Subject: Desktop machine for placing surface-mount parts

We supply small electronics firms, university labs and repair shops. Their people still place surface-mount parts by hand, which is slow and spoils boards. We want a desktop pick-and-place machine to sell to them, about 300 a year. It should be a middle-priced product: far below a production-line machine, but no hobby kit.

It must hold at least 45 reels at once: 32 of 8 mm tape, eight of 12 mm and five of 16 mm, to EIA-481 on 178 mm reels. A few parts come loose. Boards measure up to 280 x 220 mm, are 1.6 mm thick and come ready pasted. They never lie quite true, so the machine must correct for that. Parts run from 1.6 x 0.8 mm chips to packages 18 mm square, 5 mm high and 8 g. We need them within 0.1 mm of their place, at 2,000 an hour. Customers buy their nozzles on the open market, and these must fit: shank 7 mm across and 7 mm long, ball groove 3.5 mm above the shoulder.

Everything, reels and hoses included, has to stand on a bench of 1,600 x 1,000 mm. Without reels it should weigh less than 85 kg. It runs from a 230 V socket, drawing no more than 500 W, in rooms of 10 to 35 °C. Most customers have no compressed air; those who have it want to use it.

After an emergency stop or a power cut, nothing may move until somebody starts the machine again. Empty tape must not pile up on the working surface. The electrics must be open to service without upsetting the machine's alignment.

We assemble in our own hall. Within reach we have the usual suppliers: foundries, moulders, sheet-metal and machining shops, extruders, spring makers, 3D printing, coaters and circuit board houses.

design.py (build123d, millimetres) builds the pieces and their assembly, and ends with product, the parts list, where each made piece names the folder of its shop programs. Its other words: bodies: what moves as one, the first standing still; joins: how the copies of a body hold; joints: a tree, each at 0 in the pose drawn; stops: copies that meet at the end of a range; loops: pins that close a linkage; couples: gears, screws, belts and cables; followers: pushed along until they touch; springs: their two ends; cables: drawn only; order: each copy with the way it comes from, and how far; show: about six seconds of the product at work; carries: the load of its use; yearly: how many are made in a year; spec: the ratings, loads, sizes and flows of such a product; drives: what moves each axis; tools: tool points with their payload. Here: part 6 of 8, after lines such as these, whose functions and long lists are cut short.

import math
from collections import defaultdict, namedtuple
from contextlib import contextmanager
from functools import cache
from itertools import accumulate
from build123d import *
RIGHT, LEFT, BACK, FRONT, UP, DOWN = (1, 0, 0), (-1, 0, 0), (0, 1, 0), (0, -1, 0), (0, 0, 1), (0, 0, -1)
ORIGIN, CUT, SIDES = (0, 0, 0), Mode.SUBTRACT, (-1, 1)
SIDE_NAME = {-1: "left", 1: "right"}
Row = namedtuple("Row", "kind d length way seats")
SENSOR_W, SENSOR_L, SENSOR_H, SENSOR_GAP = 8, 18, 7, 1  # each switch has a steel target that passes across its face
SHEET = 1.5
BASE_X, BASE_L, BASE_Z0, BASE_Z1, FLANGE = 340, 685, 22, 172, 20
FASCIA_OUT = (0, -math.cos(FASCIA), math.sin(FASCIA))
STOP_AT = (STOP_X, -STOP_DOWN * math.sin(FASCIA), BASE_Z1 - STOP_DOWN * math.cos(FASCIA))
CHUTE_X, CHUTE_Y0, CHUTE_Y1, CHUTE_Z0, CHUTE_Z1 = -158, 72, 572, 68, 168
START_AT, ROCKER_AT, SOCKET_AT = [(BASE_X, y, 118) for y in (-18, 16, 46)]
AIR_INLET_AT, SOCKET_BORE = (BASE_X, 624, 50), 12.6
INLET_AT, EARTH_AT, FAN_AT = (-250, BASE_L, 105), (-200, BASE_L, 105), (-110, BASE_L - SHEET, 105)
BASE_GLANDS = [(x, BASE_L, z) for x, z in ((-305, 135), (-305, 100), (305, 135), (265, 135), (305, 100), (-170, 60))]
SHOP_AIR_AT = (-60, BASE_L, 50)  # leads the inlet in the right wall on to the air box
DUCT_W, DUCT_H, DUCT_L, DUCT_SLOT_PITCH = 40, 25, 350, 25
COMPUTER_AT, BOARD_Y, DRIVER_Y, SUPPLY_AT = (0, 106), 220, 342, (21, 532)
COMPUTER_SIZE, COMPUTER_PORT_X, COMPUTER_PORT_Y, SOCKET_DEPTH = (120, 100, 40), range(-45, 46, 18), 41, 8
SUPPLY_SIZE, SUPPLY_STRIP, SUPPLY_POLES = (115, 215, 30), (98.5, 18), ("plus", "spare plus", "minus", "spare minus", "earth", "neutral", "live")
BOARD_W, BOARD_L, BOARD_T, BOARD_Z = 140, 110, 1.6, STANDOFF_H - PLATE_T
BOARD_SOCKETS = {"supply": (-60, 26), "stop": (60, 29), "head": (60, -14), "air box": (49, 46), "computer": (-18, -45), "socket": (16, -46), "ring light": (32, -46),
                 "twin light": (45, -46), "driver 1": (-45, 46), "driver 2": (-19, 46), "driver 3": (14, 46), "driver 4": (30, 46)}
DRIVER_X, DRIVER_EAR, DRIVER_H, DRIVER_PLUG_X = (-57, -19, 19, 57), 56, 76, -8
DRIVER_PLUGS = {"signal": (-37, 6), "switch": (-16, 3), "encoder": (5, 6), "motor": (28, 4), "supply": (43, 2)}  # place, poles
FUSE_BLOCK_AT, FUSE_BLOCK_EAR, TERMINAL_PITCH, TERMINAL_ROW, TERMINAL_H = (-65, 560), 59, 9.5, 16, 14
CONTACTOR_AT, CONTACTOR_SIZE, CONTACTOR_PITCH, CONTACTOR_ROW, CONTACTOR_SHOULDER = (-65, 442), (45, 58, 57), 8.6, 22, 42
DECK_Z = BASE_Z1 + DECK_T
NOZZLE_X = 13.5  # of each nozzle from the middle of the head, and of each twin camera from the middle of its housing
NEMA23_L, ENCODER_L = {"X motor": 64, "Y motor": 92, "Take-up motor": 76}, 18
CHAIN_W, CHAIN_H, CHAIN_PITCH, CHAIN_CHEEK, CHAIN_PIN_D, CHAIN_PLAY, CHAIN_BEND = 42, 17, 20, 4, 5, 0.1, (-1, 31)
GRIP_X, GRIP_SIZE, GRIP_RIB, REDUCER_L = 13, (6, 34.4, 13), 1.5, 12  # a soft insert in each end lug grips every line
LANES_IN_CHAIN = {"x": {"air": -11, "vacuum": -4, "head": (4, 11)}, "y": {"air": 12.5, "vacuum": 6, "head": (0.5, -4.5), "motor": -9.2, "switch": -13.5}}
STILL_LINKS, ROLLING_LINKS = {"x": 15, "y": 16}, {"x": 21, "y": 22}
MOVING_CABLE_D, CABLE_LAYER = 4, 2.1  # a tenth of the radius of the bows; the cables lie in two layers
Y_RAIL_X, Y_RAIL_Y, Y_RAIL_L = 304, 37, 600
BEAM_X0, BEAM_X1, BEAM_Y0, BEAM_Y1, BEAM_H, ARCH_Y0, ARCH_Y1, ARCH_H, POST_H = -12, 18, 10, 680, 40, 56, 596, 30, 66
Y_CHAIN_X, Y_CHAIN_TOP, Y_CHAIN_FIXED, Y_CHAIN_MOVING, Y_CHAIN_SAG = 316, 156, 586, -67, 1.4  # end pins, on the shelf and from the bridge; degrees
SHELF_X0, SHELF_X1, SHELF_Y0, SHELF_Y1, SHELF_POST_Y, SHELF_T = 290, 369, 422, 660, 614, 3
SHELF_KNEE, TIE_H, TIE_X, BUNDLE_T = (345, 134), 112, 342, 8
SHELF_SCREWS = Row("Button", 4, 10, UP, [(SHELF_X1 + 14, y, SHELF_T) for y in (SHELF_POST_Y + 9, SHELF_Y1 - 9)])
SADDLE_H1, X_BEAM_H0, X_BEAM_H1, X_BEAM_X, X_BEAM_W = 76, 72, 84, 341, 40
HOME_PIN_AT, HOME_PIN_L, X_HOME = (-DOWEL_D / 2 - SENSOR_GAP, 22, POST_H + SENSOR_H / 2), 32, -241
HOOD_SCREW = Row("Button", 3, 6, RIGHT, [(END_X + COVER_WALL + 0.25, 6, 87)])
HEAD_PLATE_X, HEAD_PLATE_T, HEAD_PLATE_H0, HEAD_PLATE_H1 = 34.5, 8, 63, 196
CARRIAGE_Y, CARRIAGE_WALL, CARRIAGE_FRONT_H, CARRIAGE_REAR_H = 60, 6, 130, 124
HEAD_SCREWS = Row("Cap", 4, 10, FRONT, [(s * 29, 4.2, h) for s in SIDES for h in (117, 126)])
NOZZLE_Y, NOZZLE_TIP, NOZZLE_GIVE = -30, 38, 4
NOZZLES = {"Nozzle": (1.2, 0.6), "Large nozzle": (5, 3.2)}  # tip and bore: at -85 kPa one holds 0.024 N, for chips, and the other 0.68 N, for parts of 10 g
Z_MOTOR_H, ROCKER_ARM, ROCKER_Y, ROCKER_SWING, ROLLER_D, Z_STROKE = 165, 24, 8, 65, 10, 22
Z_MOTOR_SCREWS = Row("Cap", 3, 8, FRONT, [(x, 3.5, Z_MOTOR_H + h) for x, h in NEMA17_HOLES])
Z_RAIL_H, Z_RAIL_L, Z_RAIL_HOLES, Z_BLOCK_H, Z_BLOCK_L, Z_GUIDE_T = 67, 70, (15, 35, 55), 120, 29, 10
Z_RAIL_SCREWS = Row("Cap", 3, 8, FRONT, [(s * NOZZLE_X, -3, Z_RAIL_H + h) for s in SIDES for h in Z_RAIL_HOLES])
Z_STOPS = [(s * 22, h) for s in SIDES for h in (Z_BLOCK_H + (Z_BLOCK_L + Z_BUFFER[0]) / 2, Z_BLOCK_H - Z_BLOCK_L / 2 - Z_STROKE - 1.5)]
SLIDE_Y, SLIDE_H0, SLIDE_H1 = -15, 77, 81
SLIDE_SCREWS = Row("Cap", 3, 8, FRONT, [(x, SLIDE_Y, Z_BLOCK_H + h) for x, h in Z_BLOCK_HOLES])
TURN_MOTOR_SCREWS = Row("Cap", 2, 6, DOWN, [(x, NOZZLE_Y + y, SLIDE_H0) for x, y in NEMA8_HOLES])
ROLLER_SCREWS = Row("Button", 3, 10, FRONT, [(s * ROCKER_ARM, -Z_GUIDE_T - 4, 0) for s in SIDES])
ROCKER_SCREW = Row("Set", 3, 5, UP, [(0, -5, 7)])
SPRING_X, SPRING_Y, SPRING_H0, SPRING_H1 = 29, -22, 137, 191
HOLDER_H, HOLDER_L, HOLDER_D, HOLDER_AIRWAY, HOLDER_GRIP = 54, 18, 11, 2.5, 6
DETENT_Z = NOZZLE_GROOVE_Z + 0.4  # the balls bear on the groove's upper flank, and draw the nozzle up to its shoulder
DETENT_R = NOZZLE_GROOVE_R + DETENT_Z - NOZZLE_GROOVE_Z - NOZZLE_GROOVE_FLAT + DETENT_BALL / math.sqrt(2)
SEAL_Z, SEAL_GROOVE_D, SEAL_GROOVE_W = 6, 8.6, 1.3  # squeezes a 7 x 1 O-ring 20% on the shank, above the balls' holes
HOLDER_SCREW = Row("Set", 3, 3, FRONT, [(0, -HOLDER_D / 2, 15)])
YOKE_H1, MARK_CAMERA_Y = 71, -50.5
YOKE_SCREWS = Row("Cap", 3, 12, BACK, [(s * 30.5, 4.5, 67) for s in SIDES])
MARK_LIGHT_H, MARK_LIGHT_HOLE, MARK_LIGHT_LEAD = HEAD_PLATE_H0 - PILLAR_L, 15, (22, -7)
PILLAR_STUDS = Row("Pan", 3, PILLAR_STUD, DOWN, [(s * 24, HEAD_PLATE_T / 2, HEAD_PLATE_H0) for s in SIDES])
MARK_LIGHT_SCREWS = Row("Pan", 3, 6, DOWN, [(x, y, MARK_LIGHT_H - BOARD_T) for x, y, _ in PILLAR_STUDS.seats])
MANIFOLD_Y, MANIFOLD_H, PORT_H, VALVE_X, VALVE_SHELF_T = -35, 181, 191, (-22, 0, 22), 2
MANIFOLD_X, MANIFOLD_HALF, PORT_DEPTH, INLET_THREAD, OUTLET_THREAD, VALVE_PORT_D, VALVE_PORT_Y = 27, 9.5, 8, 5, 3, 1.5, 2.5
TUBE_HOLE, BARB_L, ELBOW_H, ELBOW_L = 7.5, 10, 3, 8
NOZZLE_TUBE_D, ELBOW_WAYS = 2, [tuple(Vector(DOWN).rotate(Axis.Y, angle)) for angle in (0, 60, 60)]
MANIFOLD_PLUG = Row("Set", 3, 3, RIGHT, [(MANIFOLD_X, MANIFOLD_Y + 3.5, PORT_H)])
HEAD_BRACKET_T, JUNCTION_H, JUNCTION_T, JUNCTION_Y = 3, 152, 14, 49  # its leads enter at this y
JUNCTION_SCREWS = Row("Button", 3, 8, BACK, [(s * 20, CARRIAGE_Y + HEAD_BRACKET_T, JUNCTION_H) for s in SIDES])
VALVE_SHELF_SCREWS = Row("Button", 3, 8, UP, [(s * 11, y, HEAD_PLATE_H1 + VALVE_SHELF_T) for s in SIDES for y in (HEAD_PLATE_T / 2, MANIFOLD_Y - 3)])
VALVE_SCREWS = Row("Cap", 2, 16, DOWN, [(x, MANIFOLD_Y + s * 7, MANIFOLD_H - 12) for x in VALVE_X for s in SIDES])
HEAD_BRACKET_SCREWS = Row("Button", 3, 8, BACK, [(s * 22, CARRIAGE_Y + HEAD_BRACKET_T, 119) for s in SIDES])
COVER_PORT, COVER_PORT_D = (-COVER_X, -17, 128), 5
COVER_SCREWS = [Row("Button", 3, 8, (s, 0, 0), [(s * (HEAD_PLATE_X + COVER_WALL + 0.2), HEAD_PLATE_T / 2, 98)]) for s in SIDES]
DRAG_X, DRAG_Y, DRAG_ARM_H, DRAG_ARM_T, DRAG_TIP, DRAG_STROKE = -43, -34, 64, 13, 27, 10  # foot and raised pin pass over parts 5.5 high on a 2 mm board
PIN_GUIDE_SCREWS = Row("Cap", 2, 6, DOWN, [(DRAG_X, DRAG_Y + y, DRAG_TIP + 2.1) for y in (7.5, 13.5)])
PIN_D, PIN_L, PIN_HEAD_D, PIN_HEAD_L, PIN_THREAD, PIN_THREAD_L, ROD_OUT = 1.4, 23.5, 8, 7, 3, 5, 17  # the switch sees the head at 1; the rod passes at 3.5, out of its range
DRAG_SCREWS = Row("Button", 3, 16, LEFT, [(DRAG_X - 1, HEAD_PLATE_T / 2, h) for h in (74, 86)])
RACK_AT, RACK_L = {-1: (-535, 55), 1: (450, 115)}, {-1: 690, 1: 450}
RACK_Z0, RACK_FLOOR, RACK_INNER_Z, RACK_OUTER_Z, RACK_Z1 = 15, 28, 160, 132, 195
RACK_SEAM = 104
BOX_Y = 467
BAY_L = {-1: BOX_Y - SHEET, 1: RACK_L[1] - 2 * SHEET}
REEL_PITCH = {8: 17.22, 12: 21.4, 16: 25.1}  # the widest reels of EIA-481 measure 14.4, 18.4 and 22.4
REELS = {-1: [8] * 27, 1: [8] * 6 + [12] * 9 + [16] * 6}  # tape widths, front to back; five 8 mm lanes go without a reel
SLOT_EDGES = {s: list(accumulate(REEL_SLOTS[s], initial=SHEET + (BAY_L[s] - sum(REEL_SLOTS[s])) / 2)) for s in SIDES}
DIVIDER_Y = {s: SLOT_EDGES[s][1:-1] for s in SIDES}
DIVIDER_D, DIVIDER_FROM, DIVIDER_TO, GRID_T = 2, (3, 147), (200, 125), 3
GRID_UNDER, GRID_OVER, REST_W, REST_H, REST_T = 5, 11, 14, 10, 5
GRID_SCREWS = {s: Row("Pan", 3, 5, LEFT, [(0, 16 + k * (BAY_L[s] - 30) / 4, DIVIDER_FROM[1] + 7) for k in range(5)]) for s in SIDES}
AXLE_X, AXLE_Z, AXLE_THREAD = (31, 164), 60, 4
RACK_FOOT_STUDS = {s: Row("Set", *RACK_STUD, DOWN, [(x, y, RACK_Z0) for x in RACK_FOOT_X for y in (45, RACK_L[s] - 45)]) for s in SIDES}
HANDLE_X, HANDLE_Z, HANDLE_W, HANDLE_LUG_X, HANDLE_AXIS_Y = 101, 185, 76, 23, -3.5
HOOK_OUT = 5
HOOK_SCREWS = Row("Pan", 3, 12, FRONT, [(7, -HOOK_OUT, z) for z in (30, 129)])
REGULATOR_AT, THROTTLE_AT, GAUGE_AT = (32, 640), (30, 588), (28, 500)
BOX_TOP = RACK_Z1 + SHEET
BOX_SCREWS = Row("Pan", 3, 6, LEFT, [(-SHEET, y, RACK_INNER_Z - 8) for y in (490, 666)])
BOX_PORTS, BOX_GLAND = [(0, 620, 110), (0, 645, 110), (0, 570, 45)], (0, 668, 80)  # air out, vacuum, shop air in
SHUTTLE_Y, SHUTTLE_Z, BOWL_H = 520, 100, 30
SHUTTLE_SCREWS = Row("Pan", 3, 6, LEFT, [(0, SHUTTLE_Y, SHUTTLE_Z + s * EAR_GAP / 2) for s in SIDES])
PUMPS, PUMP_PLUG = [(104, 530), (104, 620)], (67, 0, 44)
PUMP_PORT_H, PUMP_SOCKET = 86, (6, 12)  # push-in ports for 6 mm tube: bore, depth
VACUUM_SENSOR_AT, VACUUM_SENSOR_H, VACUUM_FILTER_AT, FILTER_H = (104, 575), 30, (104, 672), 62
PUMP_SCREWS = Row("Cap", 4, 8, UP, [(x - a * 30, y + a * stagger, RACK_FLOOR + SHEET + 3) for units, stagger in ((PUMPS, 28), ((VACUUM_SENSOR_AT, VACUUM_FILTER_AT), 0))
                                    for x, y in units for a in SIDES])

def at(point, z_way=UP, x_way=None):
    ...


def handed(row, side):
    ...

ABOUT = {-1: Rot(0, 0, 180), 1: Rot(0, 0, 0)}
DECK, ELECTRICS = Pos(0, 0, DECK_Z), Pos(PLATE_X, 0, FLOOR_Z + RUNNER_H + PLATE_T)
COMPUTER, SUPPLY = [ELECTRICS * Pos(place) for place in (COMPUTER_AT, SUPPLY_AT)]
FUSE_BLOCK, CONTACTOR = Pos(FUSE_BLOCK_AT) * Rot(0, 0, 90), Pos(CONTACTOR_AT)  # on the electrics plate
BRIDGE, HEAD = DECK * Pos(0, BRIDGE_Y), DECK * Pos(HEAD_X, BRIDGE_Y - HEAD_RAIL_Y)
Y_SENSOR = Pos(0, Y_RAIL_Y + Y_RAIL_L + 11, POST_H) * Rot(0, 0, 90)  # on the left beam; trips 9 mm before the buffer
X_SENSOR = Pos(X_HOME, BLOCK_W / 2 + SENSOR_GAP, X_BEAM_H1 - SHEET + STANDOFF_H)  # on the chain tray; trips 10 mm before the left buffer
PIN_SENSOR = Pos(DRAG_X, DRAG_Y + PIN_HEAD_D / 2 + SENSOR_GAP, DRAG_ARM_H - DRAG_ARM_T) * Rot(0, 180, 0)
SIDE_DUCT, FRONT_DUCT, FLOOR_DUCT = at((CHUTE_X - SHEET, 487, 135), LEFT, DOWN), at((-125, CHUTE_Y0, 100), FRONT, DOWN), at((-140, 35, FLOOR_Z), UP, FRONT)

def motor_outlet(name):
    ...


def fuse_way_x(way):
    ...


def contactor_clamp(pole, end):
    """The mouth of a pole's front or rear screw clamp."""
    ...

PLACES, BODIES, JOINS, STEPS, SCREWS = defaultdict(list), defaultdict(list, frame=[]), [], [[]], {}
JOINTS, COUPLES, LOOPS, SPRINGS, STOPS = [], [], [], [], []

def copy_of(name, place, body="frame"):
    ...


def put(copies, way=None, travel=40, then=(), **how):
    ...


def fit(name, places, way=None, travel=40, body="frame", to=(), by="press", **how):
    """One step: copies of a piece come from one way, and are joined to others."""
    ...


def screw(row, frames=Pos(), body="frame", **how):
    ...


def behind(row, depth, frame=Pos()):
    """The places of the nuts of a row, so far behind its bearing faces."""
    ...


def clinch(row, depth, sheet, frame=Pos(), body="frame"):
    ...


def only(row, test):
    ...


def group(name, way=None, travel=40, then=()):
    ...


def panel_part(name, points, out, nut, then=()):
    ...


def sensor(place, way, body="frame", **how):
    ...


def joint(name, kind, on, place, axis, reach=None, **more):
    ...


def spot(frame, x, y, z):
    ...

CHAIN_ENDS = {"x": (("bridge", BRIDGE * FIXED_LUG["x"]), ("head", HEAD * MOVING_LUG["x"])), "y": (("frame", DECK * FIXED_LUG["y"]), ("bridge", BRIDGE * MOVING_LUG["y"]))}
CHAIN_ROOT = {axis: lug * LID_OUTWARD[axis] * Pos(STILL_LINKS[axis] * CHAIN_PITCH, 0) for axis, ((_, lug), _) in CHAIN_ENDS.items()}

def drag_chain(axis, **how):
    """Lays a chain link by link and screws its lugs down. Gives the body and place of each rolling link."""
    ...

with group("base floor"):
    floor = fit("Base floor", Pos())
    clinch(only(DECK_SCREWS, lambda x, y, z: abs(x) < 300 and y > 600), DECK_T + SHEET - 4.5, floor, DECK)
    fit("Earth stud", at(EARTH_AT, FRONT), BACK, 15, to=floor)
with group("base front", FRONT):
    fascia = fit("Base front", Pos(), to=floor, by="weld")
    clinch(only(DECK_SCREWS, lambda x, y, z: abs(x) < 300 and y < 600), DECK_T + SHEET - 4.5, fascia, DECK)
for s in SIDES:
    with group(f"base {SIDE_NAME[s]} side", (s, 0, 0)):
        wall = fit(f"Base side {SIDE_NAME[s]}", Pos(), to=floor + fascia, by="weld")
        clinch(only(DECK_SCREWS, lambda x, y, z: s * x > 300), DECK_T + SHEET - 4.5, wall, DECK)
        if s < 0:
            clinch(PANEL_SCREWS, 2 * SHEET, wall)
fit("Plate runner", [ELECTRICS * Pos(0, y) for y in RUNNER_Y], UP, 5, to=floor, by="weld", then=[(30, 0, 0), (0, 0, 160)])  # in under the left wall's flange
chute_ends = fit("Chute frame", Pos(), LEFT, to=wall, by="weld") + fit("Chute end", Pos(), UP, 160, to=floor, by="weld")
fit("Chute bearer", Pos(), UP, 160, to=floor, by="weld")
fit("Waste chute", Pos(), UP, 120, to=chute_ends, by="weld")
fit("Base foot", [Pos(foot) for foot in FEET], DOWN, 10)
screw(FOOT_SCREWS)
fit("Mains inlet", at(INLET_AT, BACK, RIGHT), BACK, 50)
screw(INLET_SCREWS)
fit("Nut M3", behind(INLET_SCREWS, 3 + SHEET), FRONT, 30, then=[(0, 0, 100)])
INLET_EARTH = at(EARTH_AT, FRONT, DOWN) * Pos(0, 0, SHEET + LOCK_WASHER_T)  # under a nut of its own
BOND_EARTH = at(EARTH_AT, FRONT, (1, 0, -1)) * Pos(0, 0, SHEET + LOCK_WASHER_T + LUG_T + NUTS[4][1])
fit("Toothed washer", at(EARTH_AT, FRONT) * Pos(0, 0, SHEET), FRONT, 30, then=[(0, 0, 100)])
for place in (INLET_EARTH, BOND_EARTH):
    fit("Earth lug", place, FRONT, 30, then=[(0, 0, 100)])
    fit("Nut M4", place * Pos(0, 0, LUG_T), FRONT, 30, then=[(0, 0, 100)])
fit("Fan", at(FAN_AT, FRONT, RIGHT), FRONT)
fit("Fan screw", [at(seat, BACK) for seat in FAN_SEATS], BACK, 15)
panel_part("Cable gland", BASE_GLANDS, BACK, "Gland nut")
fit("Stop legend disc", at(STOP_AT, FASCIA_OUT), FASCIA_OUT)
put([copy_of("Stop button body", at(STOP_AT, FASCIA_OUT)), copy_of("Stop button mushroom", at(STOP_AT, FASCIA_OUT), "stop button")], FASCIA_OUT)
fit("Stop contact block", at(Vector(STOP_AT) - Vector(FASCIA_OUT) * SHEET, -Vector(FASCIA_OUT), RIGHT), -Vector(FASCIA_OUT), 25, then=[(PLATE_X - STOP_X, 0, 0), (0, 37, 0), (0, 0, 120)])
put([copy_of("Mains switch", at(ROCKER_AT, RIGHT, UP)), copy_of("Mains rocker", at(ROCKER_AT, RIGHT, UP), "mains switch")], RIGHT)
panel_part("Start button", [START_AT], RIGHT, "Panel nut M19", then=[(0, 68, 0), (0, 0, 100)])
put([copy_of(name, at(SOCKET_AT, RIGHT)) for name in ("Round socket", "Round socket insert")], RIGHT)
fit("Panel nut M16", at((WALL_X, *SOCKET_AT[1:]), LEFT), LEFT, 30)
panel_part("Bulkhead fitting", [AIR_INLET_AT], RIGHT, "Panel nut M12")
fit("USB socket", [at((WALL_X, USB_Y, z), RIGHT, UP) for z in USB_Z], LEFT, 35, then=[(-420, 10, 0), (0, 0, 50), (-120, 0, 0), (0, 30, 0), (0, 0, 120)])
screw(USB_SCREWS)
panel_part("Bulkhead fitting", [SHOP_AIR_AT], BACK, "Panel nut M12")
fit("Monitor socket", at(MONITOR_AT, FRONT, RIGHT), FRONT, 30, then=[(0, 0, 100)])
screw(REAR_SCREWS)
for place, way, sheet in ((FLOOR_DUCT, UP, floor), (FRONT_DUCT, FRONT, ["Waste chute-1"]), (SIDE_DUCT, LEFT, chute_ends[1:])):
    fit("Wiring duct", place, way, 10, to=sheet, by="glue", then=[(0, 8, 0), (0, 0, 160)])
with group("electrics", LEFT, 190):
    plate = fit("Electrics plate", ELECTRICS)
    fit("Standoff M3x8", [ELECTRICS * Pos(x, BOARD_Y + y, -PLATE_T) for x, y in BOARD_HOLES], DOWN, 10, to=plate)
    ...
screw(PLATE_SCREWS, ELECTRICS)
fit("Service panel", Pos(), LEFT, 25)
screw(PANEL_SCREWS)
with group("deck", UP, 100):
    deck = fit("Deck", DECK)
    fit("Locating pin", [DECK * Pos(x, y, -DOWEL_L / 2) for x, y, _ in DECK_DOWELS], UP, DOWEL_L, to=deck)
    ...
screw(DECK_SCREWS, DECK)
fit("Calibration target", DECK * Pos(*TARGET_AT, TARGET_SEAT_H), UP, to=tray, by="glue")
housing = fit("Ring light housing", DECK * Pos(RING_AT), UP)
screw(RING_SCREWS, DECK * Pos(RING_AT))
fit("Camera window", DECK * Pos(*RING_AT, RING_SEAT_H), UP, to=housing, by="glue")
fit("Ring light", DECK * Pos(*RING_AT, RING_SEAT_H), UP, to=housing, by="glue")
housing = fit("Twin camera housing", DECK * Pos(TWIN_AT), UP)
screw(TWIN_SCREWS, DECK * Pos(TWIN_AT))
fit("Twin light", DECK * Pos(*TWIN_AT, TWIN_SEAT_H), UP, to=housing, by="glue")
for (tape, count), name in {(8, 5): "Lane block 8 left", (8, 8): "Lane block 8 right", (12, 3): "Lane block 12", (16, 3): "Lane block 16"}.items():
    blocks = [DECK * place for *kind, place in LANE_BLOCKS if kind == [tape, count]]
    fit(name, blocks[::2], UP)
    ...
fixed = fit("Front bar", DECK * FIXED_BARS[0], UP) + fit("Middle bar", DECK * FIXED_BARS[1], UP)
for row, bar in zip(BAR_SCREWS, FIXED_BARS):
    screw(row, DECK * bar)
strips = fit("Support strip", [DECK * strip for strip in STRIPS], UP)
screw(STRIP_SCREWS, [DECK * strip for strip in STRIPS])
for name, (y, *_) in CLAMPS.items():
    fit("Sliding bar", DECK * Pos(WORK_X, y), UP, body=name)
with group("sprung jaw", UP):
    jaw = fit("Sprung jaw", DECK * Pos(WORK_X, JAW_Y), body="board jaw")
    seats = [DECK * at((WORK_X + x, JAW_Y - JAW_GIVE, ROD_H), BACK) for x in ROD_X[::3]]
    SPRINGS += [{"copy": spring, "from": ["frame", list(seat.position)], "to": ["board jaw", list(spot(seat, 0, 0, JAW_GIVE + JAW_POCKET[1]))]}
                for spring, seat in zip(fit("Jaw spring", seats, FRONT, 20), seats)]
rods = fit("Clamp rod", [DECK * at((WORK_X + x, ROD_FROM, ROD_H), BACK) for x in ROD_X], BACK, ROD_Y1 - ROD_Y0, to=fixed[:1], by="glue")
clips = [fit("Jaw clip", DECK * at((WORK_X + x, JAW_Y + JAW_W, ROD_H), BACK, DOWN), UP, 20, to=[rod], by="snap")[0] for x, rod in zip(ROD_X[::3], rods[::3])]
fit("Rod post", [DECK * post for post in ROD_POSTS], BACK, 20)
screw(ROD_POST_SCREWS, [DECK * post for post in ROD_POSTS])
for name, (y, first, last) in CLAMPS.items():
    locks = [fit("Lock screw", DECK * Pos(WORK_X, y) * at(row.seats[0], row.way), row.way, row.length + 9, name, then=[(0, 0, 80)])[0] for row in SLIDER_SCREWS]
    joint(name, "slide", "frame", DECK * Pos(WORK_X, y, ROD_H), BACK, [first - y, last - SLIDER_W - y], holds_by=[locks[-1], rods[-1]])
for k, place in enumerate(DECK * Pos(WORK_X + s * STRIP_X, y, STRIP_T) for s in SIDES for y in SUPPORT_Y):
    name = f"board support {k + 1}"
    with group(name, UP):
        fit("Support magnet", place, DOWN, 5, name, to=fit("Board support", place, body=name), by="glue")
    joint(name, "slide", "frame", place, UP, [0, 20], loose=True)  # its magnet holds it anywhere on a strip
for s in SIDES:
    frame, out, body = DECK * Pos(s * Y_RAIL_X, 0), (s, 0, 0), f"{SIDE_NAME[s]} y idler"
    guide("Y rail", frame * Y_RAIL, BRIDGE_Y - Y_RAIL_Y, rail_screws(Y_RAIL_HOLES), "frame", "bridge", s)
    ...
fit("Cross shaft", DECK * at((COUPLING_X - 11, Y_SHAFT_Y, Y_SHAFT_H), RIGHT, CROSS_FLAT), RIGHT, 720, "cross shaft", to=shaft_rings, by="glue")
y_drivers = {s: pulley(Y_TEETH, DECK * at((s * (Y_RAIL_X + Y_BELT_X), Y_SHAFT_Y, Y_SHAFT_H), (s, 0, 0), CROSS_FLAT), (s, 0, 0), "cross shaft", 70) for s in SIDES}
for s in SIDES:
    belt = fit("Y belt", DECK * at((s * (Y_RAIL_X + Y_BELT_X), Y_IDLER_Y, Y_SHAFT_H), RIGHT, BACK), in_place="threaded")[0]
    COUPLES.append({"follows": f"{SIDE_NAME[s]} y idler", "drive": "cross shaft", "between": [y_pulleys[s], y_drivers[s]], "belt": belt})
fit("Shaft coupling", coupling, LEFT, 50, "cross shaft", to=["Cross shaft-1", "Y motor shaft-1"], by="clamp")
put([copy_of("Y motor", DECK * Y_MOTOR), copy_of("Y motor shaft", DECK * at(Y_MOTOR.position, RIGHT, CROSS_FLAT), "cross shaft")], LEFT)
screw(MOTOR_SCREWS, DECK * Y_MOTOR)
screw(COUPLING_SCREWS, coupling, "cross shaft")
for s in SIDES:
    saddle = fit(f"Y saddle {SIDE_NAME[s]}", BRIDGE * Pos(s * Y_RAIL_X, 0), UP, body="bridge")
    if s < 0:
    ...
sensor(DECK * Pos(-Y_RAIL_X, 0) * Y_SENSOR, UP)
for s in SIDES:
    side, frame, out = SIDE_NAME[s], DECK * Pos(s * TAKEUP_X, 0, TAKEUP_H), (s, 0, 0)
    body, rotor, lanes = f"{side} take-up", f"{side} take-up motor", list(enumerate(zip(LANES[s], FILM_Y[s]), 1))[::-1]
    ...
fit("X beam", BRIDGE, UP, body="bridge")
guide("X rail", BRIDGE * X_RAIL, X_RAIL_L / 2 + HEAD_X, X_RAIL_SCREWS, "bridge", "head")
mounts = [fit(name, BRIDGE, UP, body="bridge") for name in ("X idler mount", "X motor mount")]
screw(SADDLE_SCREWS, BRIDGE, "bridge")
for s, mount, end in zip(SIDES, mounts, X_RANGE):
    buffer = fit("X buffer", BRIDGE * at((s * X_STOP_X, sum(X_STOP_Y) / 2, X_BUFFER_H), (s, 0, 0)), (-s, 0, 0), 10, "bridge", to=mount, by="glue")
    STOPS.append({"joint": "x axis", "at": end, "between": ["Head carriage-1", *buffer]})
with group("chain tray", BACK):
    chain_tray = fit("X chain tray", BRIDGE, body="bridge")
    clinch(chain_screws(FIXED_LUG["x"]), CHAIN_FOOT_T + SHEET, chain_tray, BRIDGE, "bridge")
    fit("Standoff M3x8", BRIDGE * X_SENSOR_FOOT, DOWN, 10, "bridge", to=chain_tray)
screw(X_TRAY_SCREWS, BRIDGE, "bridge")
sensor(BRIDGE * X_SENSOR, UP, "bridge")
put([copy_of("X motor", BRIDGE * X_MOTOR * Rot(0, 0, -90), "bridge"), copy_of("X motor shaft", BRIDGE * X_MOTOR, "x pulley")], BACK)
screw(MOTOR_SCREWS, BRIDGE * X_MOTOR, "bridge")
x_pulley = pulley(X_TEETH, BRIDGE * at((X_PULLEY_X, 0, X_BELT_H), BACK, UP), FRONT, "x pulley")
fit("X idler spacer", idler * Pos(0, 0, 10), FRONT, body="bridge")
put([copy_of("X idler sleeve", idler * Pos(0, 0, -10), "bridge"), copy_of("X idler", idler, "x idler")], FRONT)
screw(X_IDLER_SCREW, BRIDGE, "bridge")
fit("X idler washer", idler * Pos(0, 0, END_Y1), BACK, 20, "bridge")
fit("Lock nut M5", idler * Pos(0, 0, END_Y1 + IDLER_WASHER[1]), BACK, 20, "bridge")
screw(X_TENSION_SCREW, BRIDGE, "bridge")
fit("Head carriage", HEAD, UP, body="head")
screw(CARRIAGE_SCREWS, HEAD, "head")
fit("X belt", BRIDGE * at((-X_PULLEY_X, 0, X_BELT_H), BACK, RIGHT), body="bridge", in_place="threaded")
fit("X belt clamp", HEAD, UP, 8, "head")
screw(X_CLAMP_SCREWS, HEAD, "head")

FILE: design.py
# Head
with group("head", FRONT, 60):
    head_plate = fit("Head plate", HEAD, body="head")
    fit("Tube bush", [HEAD * at((x, HEAD_PLATE_T, PORT_H), BACK) for x in VALVE_X[:2]], BACK, 12, "head", to=head_plate)
    z_motor = HEAD * at((0, HEAD_PLATE_T, Z_MOTOR_H), FRONT, UP)
    put([copy_of("Z motor", z_motor, "head"), copy_of("Z motor shaft", z_motor, "rocker")], BACK)
    screw(Z_MOTOR_SCREWS, HEAD, "head")
    for s in SIDES:
        block = copy_of("Z block", HEAD * at((s * NOZZLE_X, 0, Z_BLOCK_H), FRONT, RIGHT), f"{SIDE_NAME[s]} lift")
        put([copy_of("Z rail", HEAD * at((s * NOZZLE_X, 0, Z_RAIL_H), FRONT, RIGHT), "head"), block], FRONT)
        screw(only(Z_RAIL_SCREWS, lambda x, y, z: s * x > 0 and z < Z_BLOCK_H), HEAD, "head")
        screw(only(Z_RAIL_SCREWS, lambda x, y, z: s * x > 0 and z > Z_BLOCK_H), HEAD, "head", aside={block: [0, 0, -30]})
    stop_pins = fit("Dowel pin 3x14", [HEAD * at((x, HEAD_PLATE_T, h), FRONT) for x, h in Z_STOPS], FRONT, 20, "head", to=head_plate)
    z_buffers = [fit("Z buffer", HEAD * at((x, 0, h), FRONT), FRONT, 10, "head", to=[pin], by="glue")[0] for (x, h), pin in zip(Z_STOPS[::2], stop_pins[::2])]
    fit("Spring post", [HEAD * at((s * SPRING_X, SPRING_Y, SPRING_H1), FRONT) for s in SIDES], FRONT, body="head", to=head_plate)
    for s, size in zip(SIDES, NOZZLES):
        side, frame = SIDE_NAME[s], HEAD * Pos(s * NOZZLE_X, 0)
        lift, spindle = f"{side} lift", f"{side} nozzle"
        slide = fit(f"Nozzle slide {side}", frame, FRONT, body=lift)
        screw(SLIDE_SCREWS, frame, lift)
        fit("Spring peg", HEAD * at((s * SPRING_X, SPRING_Y, SPRING_H0), FRONT), FRONT, 20, lift, to=slide)
        motor, holder = frame * at((0, NOZZLE_Y, SLIDE_H1), DOWN, FRONT), frame * Pos(0, NOZZLE_Y, HOLDER_H)
        quill = copy_of("Turn motor shaft", motor, spindle)
        put([copy_of("Turn motor", motor, lift), quill], UP, 20)
        screw(TURN_MOTOR_SCREWS, frame, lift)
        fit("Air swivel", frame * Pos(0, NOZZLE_Y, SLIDE_H1 + 31), UP, 10, spindle)  # its upper half stands still with the tube
        fit("Nozzle holder", holder, DOWN, 10, spindle)
        screw(HOLDER_SCREW, holder, spindle)
        fit("Nozzle seal", holder * Pos(0, 0, SEAL_Z), body=spindle, in_place="threaded")  # folded into its groove
        nozzle = [copy_of(size, holder, spindle), copy_of(f"{size} tip", holder, f"{side} tip")]
        put(nozzle, DOWN, 10)
        for way in SIDES:
            fit("Detent ball", holder * Pos(way * DETENT_R, 0, DETENT_Z), (way, 0, 0), 4, spindle)
        fit("Detent ring", holder * Pos(0, 0, DETENT_Z), body=spindle, in_place="opened")  # stretched over the holder
        joint(lift, "slide", "head", frame * Pos(0, -Z_GUIDE_T, Z_BLOCK_H), UP, [-Z_STROKE, 0])
        joint(spindle, "hinge", lift, holder, UP, [-180, 180])
        joint(f"{side} tip", "slide", spindle, holder, UP, [0, NOZZLE_GIVE], holds_by=nozzle)
    rocker = HEAD * Pos(0, 0, Z_MOTOR_H)
    fit("Rocker", rocker, FRONT, 20, "rocker", aside={part: [0, 0, -5] for s in SIDES for part in BODIES[f"{SIDE_NAME[s]} lift"] + BODIES[f"{SIDE_NAME[s]} nozzle"]})
    screw(ROCKER_SCREW, rocker, "rocker")
    rollers = fit("Rocker roller", [rocker * at((s * ROCKER_ARM, -Z_GUIDE_T, 0), FRONT) for s in SIDES], UP, 10, "rocker")  # their outer rings roll on the slides
    screw(ROLLER_SCREWS, rocker, "rocker")
    for s in SIDES:
        spring = fit("Return spring", HEAD * Pos(s * SPRING_X, SPRING_Y, SPRING_H0 + 1.5), (s, 0, 0), 10, "head")[0]
        SPRINGS.append({"copy": spring, **{end: [owner, list((HEAD * Pos(s * SPRING_X, SPRING_Y, h)).position)] for end, owner, h in (("from", f"{SIDE_NAME[s]} lift", SPRING_H0 + 1.5), ("to", "head", SPRING_H1 - 1.5))}})
    joint("z rocker", "hinge", "head", rocker, BACK, [-ROCKER_SWING, ROCKER_SWING], moves="rocker")
    with group("mark camera", DOWN):
        fit("Camera yoke", HEAD, body="head")
        fit("Mark camera", HEAD * at((0, MARK_CAMERA_Y, YOKE_H1), DOWN, RIGHT), UP, 25, "head")
        fit("Lens lock ring", HEAD * at((0, MARK_CAMERA_Y, HEAD_PLATE_H0), DOWN), DOWN, 10, "head")
    screw(YOKE_SCREWS, HEAD, "head")
    fit("Light pillar", [HEAD * at(seat, DOWN) for seat in PILLAR_STUDS.seats], DOWN, 10, "head")
    fit("Mark light", HEAD * at((0, 0, MARK_LIGHT_H), DOWN, LEFT), DOWN, 20, "head")
    screw(MARK_LIGHT_SCREWS, HEAD, "head")
    with group("valves", UP, 60):
        fit("Valve manifold", HEAD, body="head")
        screw(MANIFOLD_PLUG, HEAD, "head")
        fit("Hose barb", [HEAD * at((x, MANIFOLD_Y + MANIFOLD_HALF, PORT_H), BACK) for x in VALVE_X[:2]], BACK, 10, "head")
        for name, x, way in zip(("Elbow barb", "Push-in elbow", "Push-in elbow"), VALVE_X, ELBOW_WAYS):
            fit(name, HEAD * at((x, MANIFOLD_Y - MANIFOLD_HALF, PORT_H), FRONT, way), FRONT, 10, "head")
        fit("Solenoid valve", [HEAD * Pos(x, MANIFOLD_Y, MANIFOLD_H) for x in VALVE_X], DOWN, body="head")
        screw(VALVE_SCREWS, HEAD, "head")
        fit("Valve shelf", HEAD, UP, body="head")
        screw(only(VALVE_SHELF_SCREWS, lambda x, y, z: y < 0), HEAD, "head")
    screw(only(VALVE_SHELF_SCREWS, lambda x, y, z: y > 0), HEAD, "head")
screw(HEAD_SCREWS, HEAD, "head")
with group("head junction", BACK):
    fit("Head chain bracket", HEAD, body="head")
    fit("Head junction", HEAD * Pos(0, CARRIAGE_Y, JUNCTION_H), FRONT, body="head")
    screw(JUNCTION_SCREWS, HEAD, "head")
screw(HEAD_BRACKET_SCREWS, HEAD, "head")

# Drag chains and covers
LINKS = {"x": drag_chain("x")}
fit("Head cover", HEAD, UP, 150, "head")
for row in COVER_SCREWS:
    screw(row, HEAD, "head")
with group("drag pin", LEFT):
    cylinder = HEAD * Pos(DRAG_X, DRAG_Y, DRAG_ARM_H)
    fit("Drag bracket", HEAD, body="head")
    sensor(HEAD * PIN_SENSOR, LEFT, "head", then=[(0, 0, -20)])
    put([copy_of("Drag cylinder", cylinder, "head"), copy_of("Drag cylinder rod", cylinder, "drag pin")], UP)
    fit("Nut M3", HEAD * Pos(DRAG_X, DRAG_Y, DRAG_TIP + PIN_L), DOWN, 30, "drag pin")
    fit("Drag pin", HEAD * Pos(DRAG_X, DRAG_Y, DRAG_TIP), DOWN, 30, "drag pin")
    fit("Drag pin guide", HEAD, DOWN, 10, "head")
    screw(PIN_GUIDE_SCREWS, HEAD, "head")
screw(DRAG_SCREWS, HEAD, "head")
joint("drag pin", "slide", "head", cylinder, UP, [-DRAG_STROKE, 0])
for s in SIDES:
    fit(f"Bridge cover {SIDE_NAME[s]}", BRIDGE, UP, 80, "bridge")
    screw(handed(HOOD_SCREW, s), BRIDGE, "bridge")
fit("Y chain shelf", DECK, UP, 100)
screw(SHELF_SCREWS, DECK)
LINKS["y"] = drag_chain("y", then=[(0, 0, 12), (-60, 0, 0), (0, 0, 140)])

REDUCERS = [CHAIN_ROOT["y"] * at((-STILL_LINKS["y"] * CHAIN_PITCH - GRIP_X, LANES_IN_CHAIN["y"][line], 0), RIGHT) for line in ("air", "vacuum")]
fit("Tube reducer", REDUCERS, BACK, 20, to=["Y line grip-1"])
STRIP_MIDDLE = (SHELF_POST_Y + SHELF_Y1) / 2
fit("Cable tie", [DECK * Pos(SHELF_X1, STRIP_MIDDLE, TIE_H), DECK * at((TIE_X, STRIP_MIDDLE, Y_CHAIN_TOP - SHELF_T), LEFT, UP)], to=["Y chain shelf-1"], by="tie", in_place="tied")

# Reel racks, which stand beside the machine; the left one carries the air box
RACKS = {s: Pos(RACK_AT[s]) for s in SIDES}
SHUTTLE = RACKS[-1] * at((-SHEET, SHUTTLE_Y, SHUTTLE_Z), LEFT, UP)
for s, frame in RACKS.items():
    side, length, out = SIDE_NAME[s], RACK_L[s], (s, 0, 0)
    with group(f"{side} rack", out, 100):
        trough = []
        for name, inner in ((f"Rack inner sheet {side}", True), (f"Rack outer sheet {side}", False)):
            with group(name.lower(), None if inner else out):
                trough += fit(name, frame, to=trough, by="weld")
                clinch(handed(only(RACK_FOOT_STUDS[s], lambda x, y, z: (x < RACK_SEAM) == inner), s), SHEET, trough[-1:], frame)
                if s < 0:
                    clinch(handed(only(PUMP_SCREWS, lambda x, y, z: (x < RACK_SEAM) == inner), s), 3 + SHEET, trough[-1:], frame)
                if s < 0 and inner:
                    clinch(handed(BOX_SCREWS, s), 2 * SHEET, trough, frame)
        if s < 0:
            partition = fit("Air box partition", frame * Pos(0, BOX_Y + SHEET / 2) * ABOUT[s], FRONT, BOX_Y + 20, to=trough, by="weld")
        end = fit("Rack end" if s < 0 else "Rack hook end", frame * Pos(0, SHEET / 2) * ABOUT[s], FRONT, to=trough, by="weld")
        rear = fit("Air box end" if s < 0 else "Rack end", frame * Pos(0, length - SHEET / 2) * ABOUT[s], BACK, to=trough, by="weld")
        for y, wall in ((SHEET + REST_T / 2, end), (SHEET + BAY_L[s] - REST_T / 2, partition if s < 0 else rear)):
            fit("Grid rest", frame * Pos(s * DIVIDER_TO[0], y, DIVIDER_TO[1] - GRID_OVER), (-s, 0, 1), 130, to=wall, by="weld")
        if s > 0:
            clinch(HOOK_SCREWS, HOOK_OUT + SHEET, end, frame)
            fit("Hook sleeve", behind(HOOK_SCREWS, 0, frame), FRONT, 10)
            screw(HOOK_SCREWS, frame)
        fit("Rack foot", [frame * Pos(s * x, y) for x, y, _ in RACK_FOOT_STUDS[s].seats], DOWN, 10)
        for name, y, facing in ((f"{side} front handle", 0, 1), (f"{side} rear handle", length, -1)):
            place = frame * Pos(s * HANDLE_X, y, HANDLE_Z) * ABOUT[facing]
            put([copy_of("Handle plate", place), copy_of("Handle bail", place, name)], (0, -facing, 0))
            screw(Row("Button", 3, 6, BACK, [(x * HANDLE_LUG_X, SHEET, 0) for x in SIDES]), place)
            joint(name, "hinge", "frame", place * Pos(0, HANDLE_AXIS_Y), (-facing, 0, 0), [0, 90], holds_by="hand")
        for x in AXLE_X:
            with group(f"{side} reel rollers at {x}", UP, 150):
                fit(f"Roller axle {side}", frame * at((s * x, SHEET, AXLE_Z), BACK))
                for tape, y in list(zip(REELS[s], SLOT_EDGES[s]))[::-1]:  # they turn freely
                    fit(f"Reel roller {tape}", frame * at((s * x, y + REEL_PITCH[tape] / 2, AXLE_Z), BACK), FRONT, y + 30)
        for y, way in ((0, FRONT), (BAY_L[s] + 2 * SHEET, BACK)):
            screw(Row("Pan", 4, 8, way, [(s * x, y, AXLE_Z) for x in AXLE_X]), frame)
        with group(f"{side} divider grid", UP, 20):
            first, last = Vector(s * DIVIDER_FROM[0], 0, DIVIDER_FROM[1]), Vector(s * DIVIDER_TO[0], 0, DIVIDER_TO[1])
            strips = fit(f"Grid strip {side}", [frame * Pos(first), frame * Pos(last) * Rot(0, 180, 0)])
            fit("Divider rod", [frame * Pos(0, y) * at((first + last) / 2, last - first) for y in DIVIDER_Y[s]], (last - first).normalized(), 205, to=strips, by="weld")
        screw(handed(GRID_SCREWS[s], s), frame)
        if s < 0:
            for name, (x, y) in zip(("Air pump", "Vacuum pump", "Vacuum sensor", "Vacuum filter"), (*PUMPS, VACUUM_SENSOR_AT, VACUUM_FILTER_AT)):
                place = frame * Pos(-x, y, RACK_FLOOR + SHEET) * ABOUT[s]
                unit = fit(name, place, UP, 170)
                if (x, y) in PUMPS:
                    fit("Silencer", place * Pos(-30, 10, PUMP_PORT_H), UP, 20, to=unit)
            screw(handed(PUMP_SCREWS, s), frame)
            fit("Shuttle valve", SHUTTLE, LEFT, 5, then=[(0, 0, 150)])
            screw(handed(SHUTTLE_SCREWS, s), frame)
            panel_part("Bulkhead fitting", [(frame * Pos(port)).position for port in BOX_PORTS], RIGHT, "Panel nut M12")
            panel_part("Cable gland", [(frame * Pos(BOX_GLAND)).position], RIGHT, "Gland nut")
            with group("air box cover", UP, 70):
                regulator, throttle, gauge = [frame * Pos(-x, y, BOX_TOP) for x, y in (REGULATOR_AT, THROTTLE_AT, GAUGE_AT)]
                fit("Air box cover", frame)
                knobs = {"regulator": (regulator, "Pressure regulator", "Regulator knob", DOWN), "throttle": (throttle, "Throttle valve", "Throttle knob", UP)}
                for name, (place, valve, knob, way) in knobs.items():
                    pair = [copy_of(valve, place), copy_of(knob, place, name)]
                    put(pair, way)
                    joint(name, "hinge", "frame", place, UP, holds_by=pair)  # about ten turns of a thread from end to end
                fit("Regulator ring", regulator, UP)
                put([copy_of("Pressure gauge", gauge), copy_of("Pressure gauge dial", gauge)], UP)
                fit("Panel nut M12", [place * at((0, 0, -SHEET), DOWN) for place in (throttle, gauge)], DOWN, 30)
            screw(handed(BOX_SCREWS, s), frame)


# Supplies: 230 V from the fused inlet through the mains switch to the 24 V, 14.6 A supply: 150 W over a job, 340 W while both gantry axes speed up.
# Earth goes from the inlet to the stud, and on to supply and deck.
# 24 V goes by 2.5 mm2 to the fuse block's direct bus; from there by fused two-core cables of 0.5 mm2 to the computer (0.6 A), which boots by itself, the controller (0.4 A) and the fan.
# A second 2.5 mm2 goes through two poles of the contactor, with the inrush limiter between them, to the switched bus; from there by fused cables of 0.75 mm2
# to the four drivers (2.5 A together, 9 A at most) and the controller's power stages (2 A, 2.5 A at most). The controller makes its own 5 V and 3.3 V.
# The contactor's coil (0.13 A) is fed through both contacts of the stop button, and through the start button or its own holding contact:
# after a stop or a mains failure the drives stay dead until the stop button is released and the start button is pressed.
# X motor (4 cores), its encoder (6) and home switch (3): driver 1, by three cables through the Y chain. Y motor, encoder and home switch: driver 2, by three
# through the left gland. The drivers pass the switches on by their signal leads. Take-up motors: drivers 3 and 4, through the glands on their sides.
# Z motor with its index, turn motors, valves, pin switch and mark light (24 V, 0.02 A, lit only for the fiducials): controller, by three 8-core chain cables through both chains to the head junction.
# Pumps and vacuum sensor: controller, by the air box cable. Lights and round socket (for a vibrating feeder): controller.
# Part cameras, USB sockets, monitor socket, and through both chains the mark camera: computer.
# Air (blue): the pump, or shop air from the right wall if there is any, feeds the shuttle valve in the air box; then filter regulator (0.4 MPa) with gauge, needle valve,
# and both chains to the valve manifold. Vacuum (orange), -85 kPa: manifold, both chains, filter, sensor, pump, silencer.
# The tubes are polyurethane: 6 x 4 where they lie still, 4 x 2.5 from the reducers on through the chains, and 2 x 1.2 to the nozzles.
AIR, VACUUM, SHEATH, FLEX = "#1e78d2 plastic", "#f0601e plastic", "#b9bec2 plastic", "black rubber"
LIVE, NEUTRAL, EARTH, PLUS = "#6b4226 plastic", "#2a56c6 plastic", "#7fb928 plastic", "#c8202c plastic"


def cable(d, finish, *runs):
    """Each run is a body and its points; a point without a direction takes that of its neighbours."""
    stops = [(body, *(one if len(one) == 2 else (one, None))) for body, *spots in runs for one in spots]
    return {"d": d, "finish": finish, "through": [[body, list(point), list(way or (Vector(stops[k + 1][1]) - Vector(stops[k - 1][1])).normalized())]
                                                  for k, (body, point, way) in enumerate(stops)]}


def wire(d, finish, *spots):
    return cable(d, finish, ("frame", *spots))


def through_chain(axis, across, layer, start=None):
    """From a chain's fixed lug through every other link to its moving lug."""
    def point(place, x):
        return spot(place, x, across, layer), tuple(place.x_axis.direction)

    (on, _), (carrier, lug) = CHAIN_ENDS[axis]
    past_grip, lug = GRIP_X + GRIP_SIZE[0] / 2, lug * Rot(180 * (axis == "y"), 0, 0)
    return [(on, point(CHAIN_ROOT[axis], -STILL_LINKS[axis] * CHAIN_PITCH - (start or past_grip)), point(CHAIN_ROOT[axis], -CHAIN_PITCH)),
            *[(body, point(place, CHAIN_PITCH / 2)) for body, place in LINKS[axis][::2]], (carrier, point(lug, past_grip))]


def up_post(across, layer=0):
    """From behind the deck up the shelf's post."""
    x, y, post = Y_CHAIN_X + across, STRIP_MIDDLE + 3 - across, SHELF_X1 + SHELF_T + BUNDLE_T / 2 + layer
    return ("frame", ((x + 25, 735 + layer, DECK_Z - 10), UP), ((post, y + 40, DECK_Z + 45 - across), FRONT), ((post, y, DECK_Z + TIE_H - 15), UP), ((post, y, DECK_Z + TIE_H + 19), UP),
            ((TIE_X, y, DECK_Z + Y_CHAIN_TOP + BUNDLE_T / 2 + layer), LEFT))


def along_y_chain(across, layer=0, start=None):
    """Through the Y chain into the bridge's right cover."""
    return [*through_chain("y", across, layer, start), ("bridge", (spot(BRIDGE, Y_CHAIN_X + across, -28 + layer, 94 - layer), (0, 0.7, 0.7)))]


def up_y_chain(across, layer=0):
    return [up_post(across, layer), *along_y_chain(across, layer)]


BUNDLE = {"tube": [(4.2, 100.4), (4.2, 96.3)], "head": [(0, 100.4), (0, 96.3), (4.2, 104.5), (0, 104.5)], "encoder": [(-4.2, 105.8)], "motor": [(-4.2, 101.8)], "switch": [(-4.2, 98.2)]}


def past_buffer(line, k=0):
    """Out of the bridge's right cover, between the X buffer and the motor's mount, and over the head of a saddle screw."""
    column, z = BUNDLE[line][k]
    return "bridge", (spot(BRIDGE, 296, 10 + column, z), LEFT), (spot(BRIDGE, 282.5 + column / 2, 11.5 + column, z), (-0.85, 0.5, 0)), (spot(BRIDGE, 276 + column, 30, z), BACK)


def along_x_chain(across, x, layer=0, rise=0):
    """Through the X chain into the head."""
    return [*through_chain("x", across, layer), ("head", (spot(HEAD, x, 63, 175 + 6 * rise), (0, -1, rise)))]


def through_gland(source, k, across, high):
    """By one hole of a gland's insert."""
    return from_base(source, spot(Pos(BASE_GLANDS[k]), across, 0, high))


def head_cable(source, k, column, row):
    """From the electrics through both chains to the head junction."""
    layer, x = row * CABLE_LAYER, 15 + (2 * column + row) * CABLE_LAYER
    x_across, y_across = [LANES_IN_CHAIN[axis]["head"][column > 0] for axis in "xy"]
    return cable(MOVING_CABLE_D, SHEATH, through_gland(source, 2, 2 * column, 2 * row), *up_y_chain(y_across, layer), past_buffer("head", k),
                 *along_x_chain(x_across, x, layer), ("head", (spot(HEAD, x, JUNCTION_Y, JUNCTION_H + 6), DOWN)))


def tubes(finish, k, line):
    """One from a port of the air box along the bench to its reducer, and a thinner one on through both chains and over the Z motor to the manifold."""
    bench, (x_across, y_across) = [((x, 768 + 12 * k, 20), RIGHT) for x in (-BASE_X, BASE_X - 100)], [LANES_IN_CHAIN[axis][line] for axis in "xy"]
    return [cable(6, finish, ("frame", (spot(AIR_BOX, 7, *BOX_PORTS[k][1:]), RIGHT), *bench), up_post(y_across), ("frame", (spot(REDUCERS[k], 0, 0, -REDUCER_L), FRONT))),
            cable(MOVING_CABLE_D, finish, *along_y_chain(y_across, start=GRIP_X - REDUCER_L), past_buffer("tube", k), *along_x_chain(x_across, 0.75 * VALVE_X[k], rise=0.2),
                  ("head", spot(HEAD, 0.85 * VALVE_X[k], 55, 179), spot(HEAD, VALVE_X[k], 45, 189), (spot(HEAD, VALVE_X[k], 30, PORT_H), FRONT),
                   (spot(HEAD, VALVE_X[k], MANIFOLD_Y + MANIFOLD_HALF + BARB_L, PORT_H), FRONT)))]


def from_base(source, gland):
    """From a terminal on the electrics plate, back beside the duct, and out through a gland in the rear wall."""
    (x, y, z), lane = gland, min(source[0], CHUTE_X - DUCT_H - 10)
    across = [((lane + 60, 625, z), RIGHT), ((x - 45, 625, z), RIGHT)] if x > 0 else []
    return "frame", (source, UP), ((lane, source[1] + 40, 148), BACK), ((lane, 585, 142), BACK), *across, ((x, y - 20, z), BACK), ((x, y + 25, z), BACK)


def in_duct(duct, across, high, start=0):
    """Along a duct to its far end."""
    way = tuple(Vector(spot(duct, 0, 1, 0)) - duct.position)
    return [(spot(duct, across, y, high), way) for y in (start, DUCT_L)]


def to_fascia(across, high, start=0):
    """Forward through the side duct and across through the front one."""
    return *in_duct(SIDE_DUCT, across, high, start), ((CHUTE_X - 8 - high, CHUTE_Y0 + 10, 112 - across), (0, -0.85, -0.5)), *in_duct(FRONT_DUCT, across, high)


def along_floor(across, high):
    """Down in front of the computer's corner and through the signal duct on the floor."""
    return ((CHUTE_X - 2, FLOOR_DUCT.position.Y - across, 62 + high), (0.3, 0, -0.95)), *in_duct(FLOOR_DUCT, across, high)


def from_junction(*spots, body="head"):
    """A sheathed lead from the head junction forward through the head plate."""
    x = VALVE_X[2]
    return cable(3.2, FLEX, ("head", (spot(HEAD, 24, JUNCTION_Y, JUNCTION_H), RIGHT), spot(HEAD, 28, 32, 178), (spot(HEAD, x, 12, PORT_H), FRONT), (spot(HEAD, x, -12, PORT_H), FRONT),
                           (spot(HEAD, x, -21, 178), DOWN), *spots[:-1]), (body, spots[-1]))


def valve_outlet(x):
    way = ELBOW_WAYS[VALVE_X.index(x)]
    return spot(HEAD * at((x, MANIFOLD_Y - MANIFOLD_HALF - ELBOW_H, PORT_H), way), 0, 0, ELBOW_L), way


def valve_port(x):
    return list(spot(HEAD, x, MANIFOLD_Y + VALVE_PORT_Y, MANIFOLD_H + 1))


def manifold_inlet(x):
    return list(spot(HEAD, x, MANIFOLD_Y + MANIFOLD_HALF + BARB_L - 1, PORT_H))


def terminal(way, minus=False):
    return spot(ELECTRICS * FUSE_BLOCK, fuse_way_x(way), -TERMINAL_ROW * minus, TERMINAL_H)


def contact(pole, end):
    return spot(ELECTRICS * CONTACTOR, *contactor_clamp(pole, end))


def from_fuse(way, x, z):
    """Up from a way of the fuse block, and forward over the supply."""
    return (terminal(way), UP), (spot(ELECTRICS, x, CONTACTOR_AT[1] + 25, z), FRONT)


def board_socket(name):
    x, y = BOARD_SOCKETS[name]
    return spot(ELECTRICS, x, BOARD_Y + y, BOARD_Z + BOARD_T)


def from_board(name):
    """Straight up out of a socket of the controller."""
    return (board_socket(name), UP), (spot(Pos(board_socket(name)), 0, 0, 25), UP)


def computer_port(side, k):
    return spot(COMPUTER, COMPUTER_PORT_X[k], side * COMPUTER_PORT_Y, COMPUTER_SIZE[2] - SOCKET_DEPTH)


def supply_screw(pole):
    return spot(SUPPLY, (SUPPLY_POLES.index(pole) - (len(SUPPLY_POLES) - 1) / 2) * TERMINAL_PITCH, *SUPPLY_STRIP)


def driver_socket(k, plug):
    return spot(ELECTRICS, DRIVER_X[k] + DRIVER_PLUG_X, DRIVER_Y + DRIVER_PLUGS[plug][0], DRIVER_H)


def pump_port(k):
    return spot(RACKS[-1], 30 - PUMPS[k][0], PUMPS[k][1] + 10, RACK_FLOOR + SHEET + PUMP_PORT_H), UP


def unit_port(place, high, side):
    return spot(RACKS[-1], side * 12 - place[0], place[1], RACK_FLOOR + SHEET + high)


INLET, SWITCH, AIR_BOX = Pos(INLET_AT), Pos(ROCKER_AT), RACKS[-1]
INLET_LUG, BOND_LUG = [(spot(lug, 16, 0, 2.4), tuple(-lug.x_axis.direction)) for lug in (INLET_EARTH, BOND_EARTH)]
BOX_SPLICE = spot(AIR_BOX, -35, *BOX_GLAND[1:])  # where the air box cable's sheath ends
STOP_TERMINALS = [spot(at(STOP_AT, FASCIA_OUT, RIGHT), s * 8, 0, -SHEET - 42) for s in SIDES]
X_MOTOR_PLUG, Y_MOTOR_PLUG, *TAKEUP_PLUGS = [spot(place, *motor_outlet(name)) for name in NEMA23_L for place in PLACES[name]]
CABLES = [
    wire(6, AIR, (spot(Pos(AIR_INLET_AT), -14, 0, 0), LEFT), (spot(Pos(SHOP_AIR_AT), 60, -60, 0), LEFT), (spot(Pos(SHOP_AIR_AT), 0, -14, 0), BACK)),
    wire(6, AIR, (spot(Pos(SHOP_AIR_AT), 0, 7, 0), BACK), ((SHOP_AIR_AT[0] - 70, 755, 20), LEFT), ((-BASE_X, 755, 20), LEFT), (spot(AIR_BOX, 7, *BOX_PORTS[2][1:]), LEFT)),
    *tubes(AIR, 0, "air"),
    *tubes(VACUUM, 1, "vacuum"),
    *[head_cable(board_socket("head"), k, *place) for k, place in enumerate(((-1, -1), (-1, 1), (1, -1)))],
    head_cable(computer_port(1, 4), 3, 1, 1),
    *[cable(MOVING_CABLE_D, SHEATH, through_gland(driver_socket(0, plug), 3, 1.5, row * CABLE_LAYER), *up_y_chain(LANES_IN_CHAIN["y"]["motor"], row * CABLE_LAYER), past_buffer(plug),
            ("bridge", (spot(BRIDGE, 262 + 2 * row, 60, 116), BACK), (spot(Pos(X_MOTOR_PLUG), 0, -row * CABLE_LAYER, 0), RIGHT))) for plug, row in (("motor", 1), ("encoder", -1))],
    *[cable(d, FLEX, through_gland(driver_socket(1, plug), 0, -1, high),
            ("frame", ((-360, 740, 135 + high), LEFT), ((-440, 690, 140 + high), (-0.5, -0.85, 0.1)), (spot(Pos(Y_MOTOR_PLUG), 0, high, 0), UP))) for plug, d, high in (("motor", 5, 2.2), ("encoder", 4, -2.5))],
    *[cable(6, FLEX, from_base(driver_socket(k, "motor"), gland), ("frame", ((s * 340, 735, 85), (s, 0, -0.3)), ((plug[0], plug[1] + 28, plug[2] - 28), FRONT), (plug, UP)))
      for s, k, gland, plug in zip(SIDES, (2, 3), BASE_GLANDS[1::3], TAKEUP_PLUGS)],
    cable(3, FLEX, through_gland(driver_socket(0, "switch"), 3, -2.5, 0), *up_y_chain(LANES_IN_CHAIN["y"]["switch"]), past_buffer("switch"),
          ("bridge", *[(spot(BRIDGE, x, 34, X_BEAM_H1 + 1.5), LEFT) for x in (235, X_HOME + 45)], (spot(BRIDGE * X_SENSOR, SENSOR_W / 2, 8, 4), LEFT))),

    cable(3, FLEX, through_gland(driver_socket(1, "switch"), 0, 3, -0.5),
          ("frame", (spot(DECK, -Y_RAIL_X, 722, -25), UP), (spot(DECK, -Y_RAIL_X, BEAM_Y1 + 3, 25), UP), (spot(DECK, -Y_RAIL_X, BEAM_Y1 + 3, POST_H - 5), UP),
           (spot(DECK, -Y_RAIL_X, BEAM_Y1 - 6, POST_H + 4), FRONT), (spot(DECK * Pos(-Y_RAIL_X, 0) * Y_SENSOR, SENSOR_W / 2, 8, 4), FRONT))),
    # in the head
    cable(4, AIR, ("head", valve_outlet(VALVE_X[0]), (spot(HEAD, -26, -47, 155), DOWN), spot(HEAD, -25, -30, 131), (spot(HEAD, COVER_PORT[0] + 4, *COVER_PORT[1:]), LEFT),
                   (spot(HEAD, *COVER_PORT), LEFT), spot(HEAD, DRAG_X - 2, -26, 118), (spot(HEAD, DRAG_X, DRAG_Y, DRAG_ARM_H + 30), DOWN))),
    *[cable(NOZZLE_TUBE_D, VACUUM, ("head", valve_outlet(x), *[spot(HEAD, *point) for point in bow]),  # each bow gives the slack for the stroke
            (f"{SIDE_NAME[s]} lift", (spot(HEAD, s * NOZZLE_X, NOZZLE_Y, SLIDE_H1 + 46), DOWN)))
      for s, x, bow in ((-1, VALVE_X[2], [(0, -50, 183), (-15, -53, 180), (-24, -53.5, 170), (-24, -53, 156), (-18, -42, 142)]),
                        (1, VALVE_X[1], [(-19, -51, 179), (-26, -51, 166), (-21, -49, 153), (-8, -44, 146), (6, -37, 140)]))],
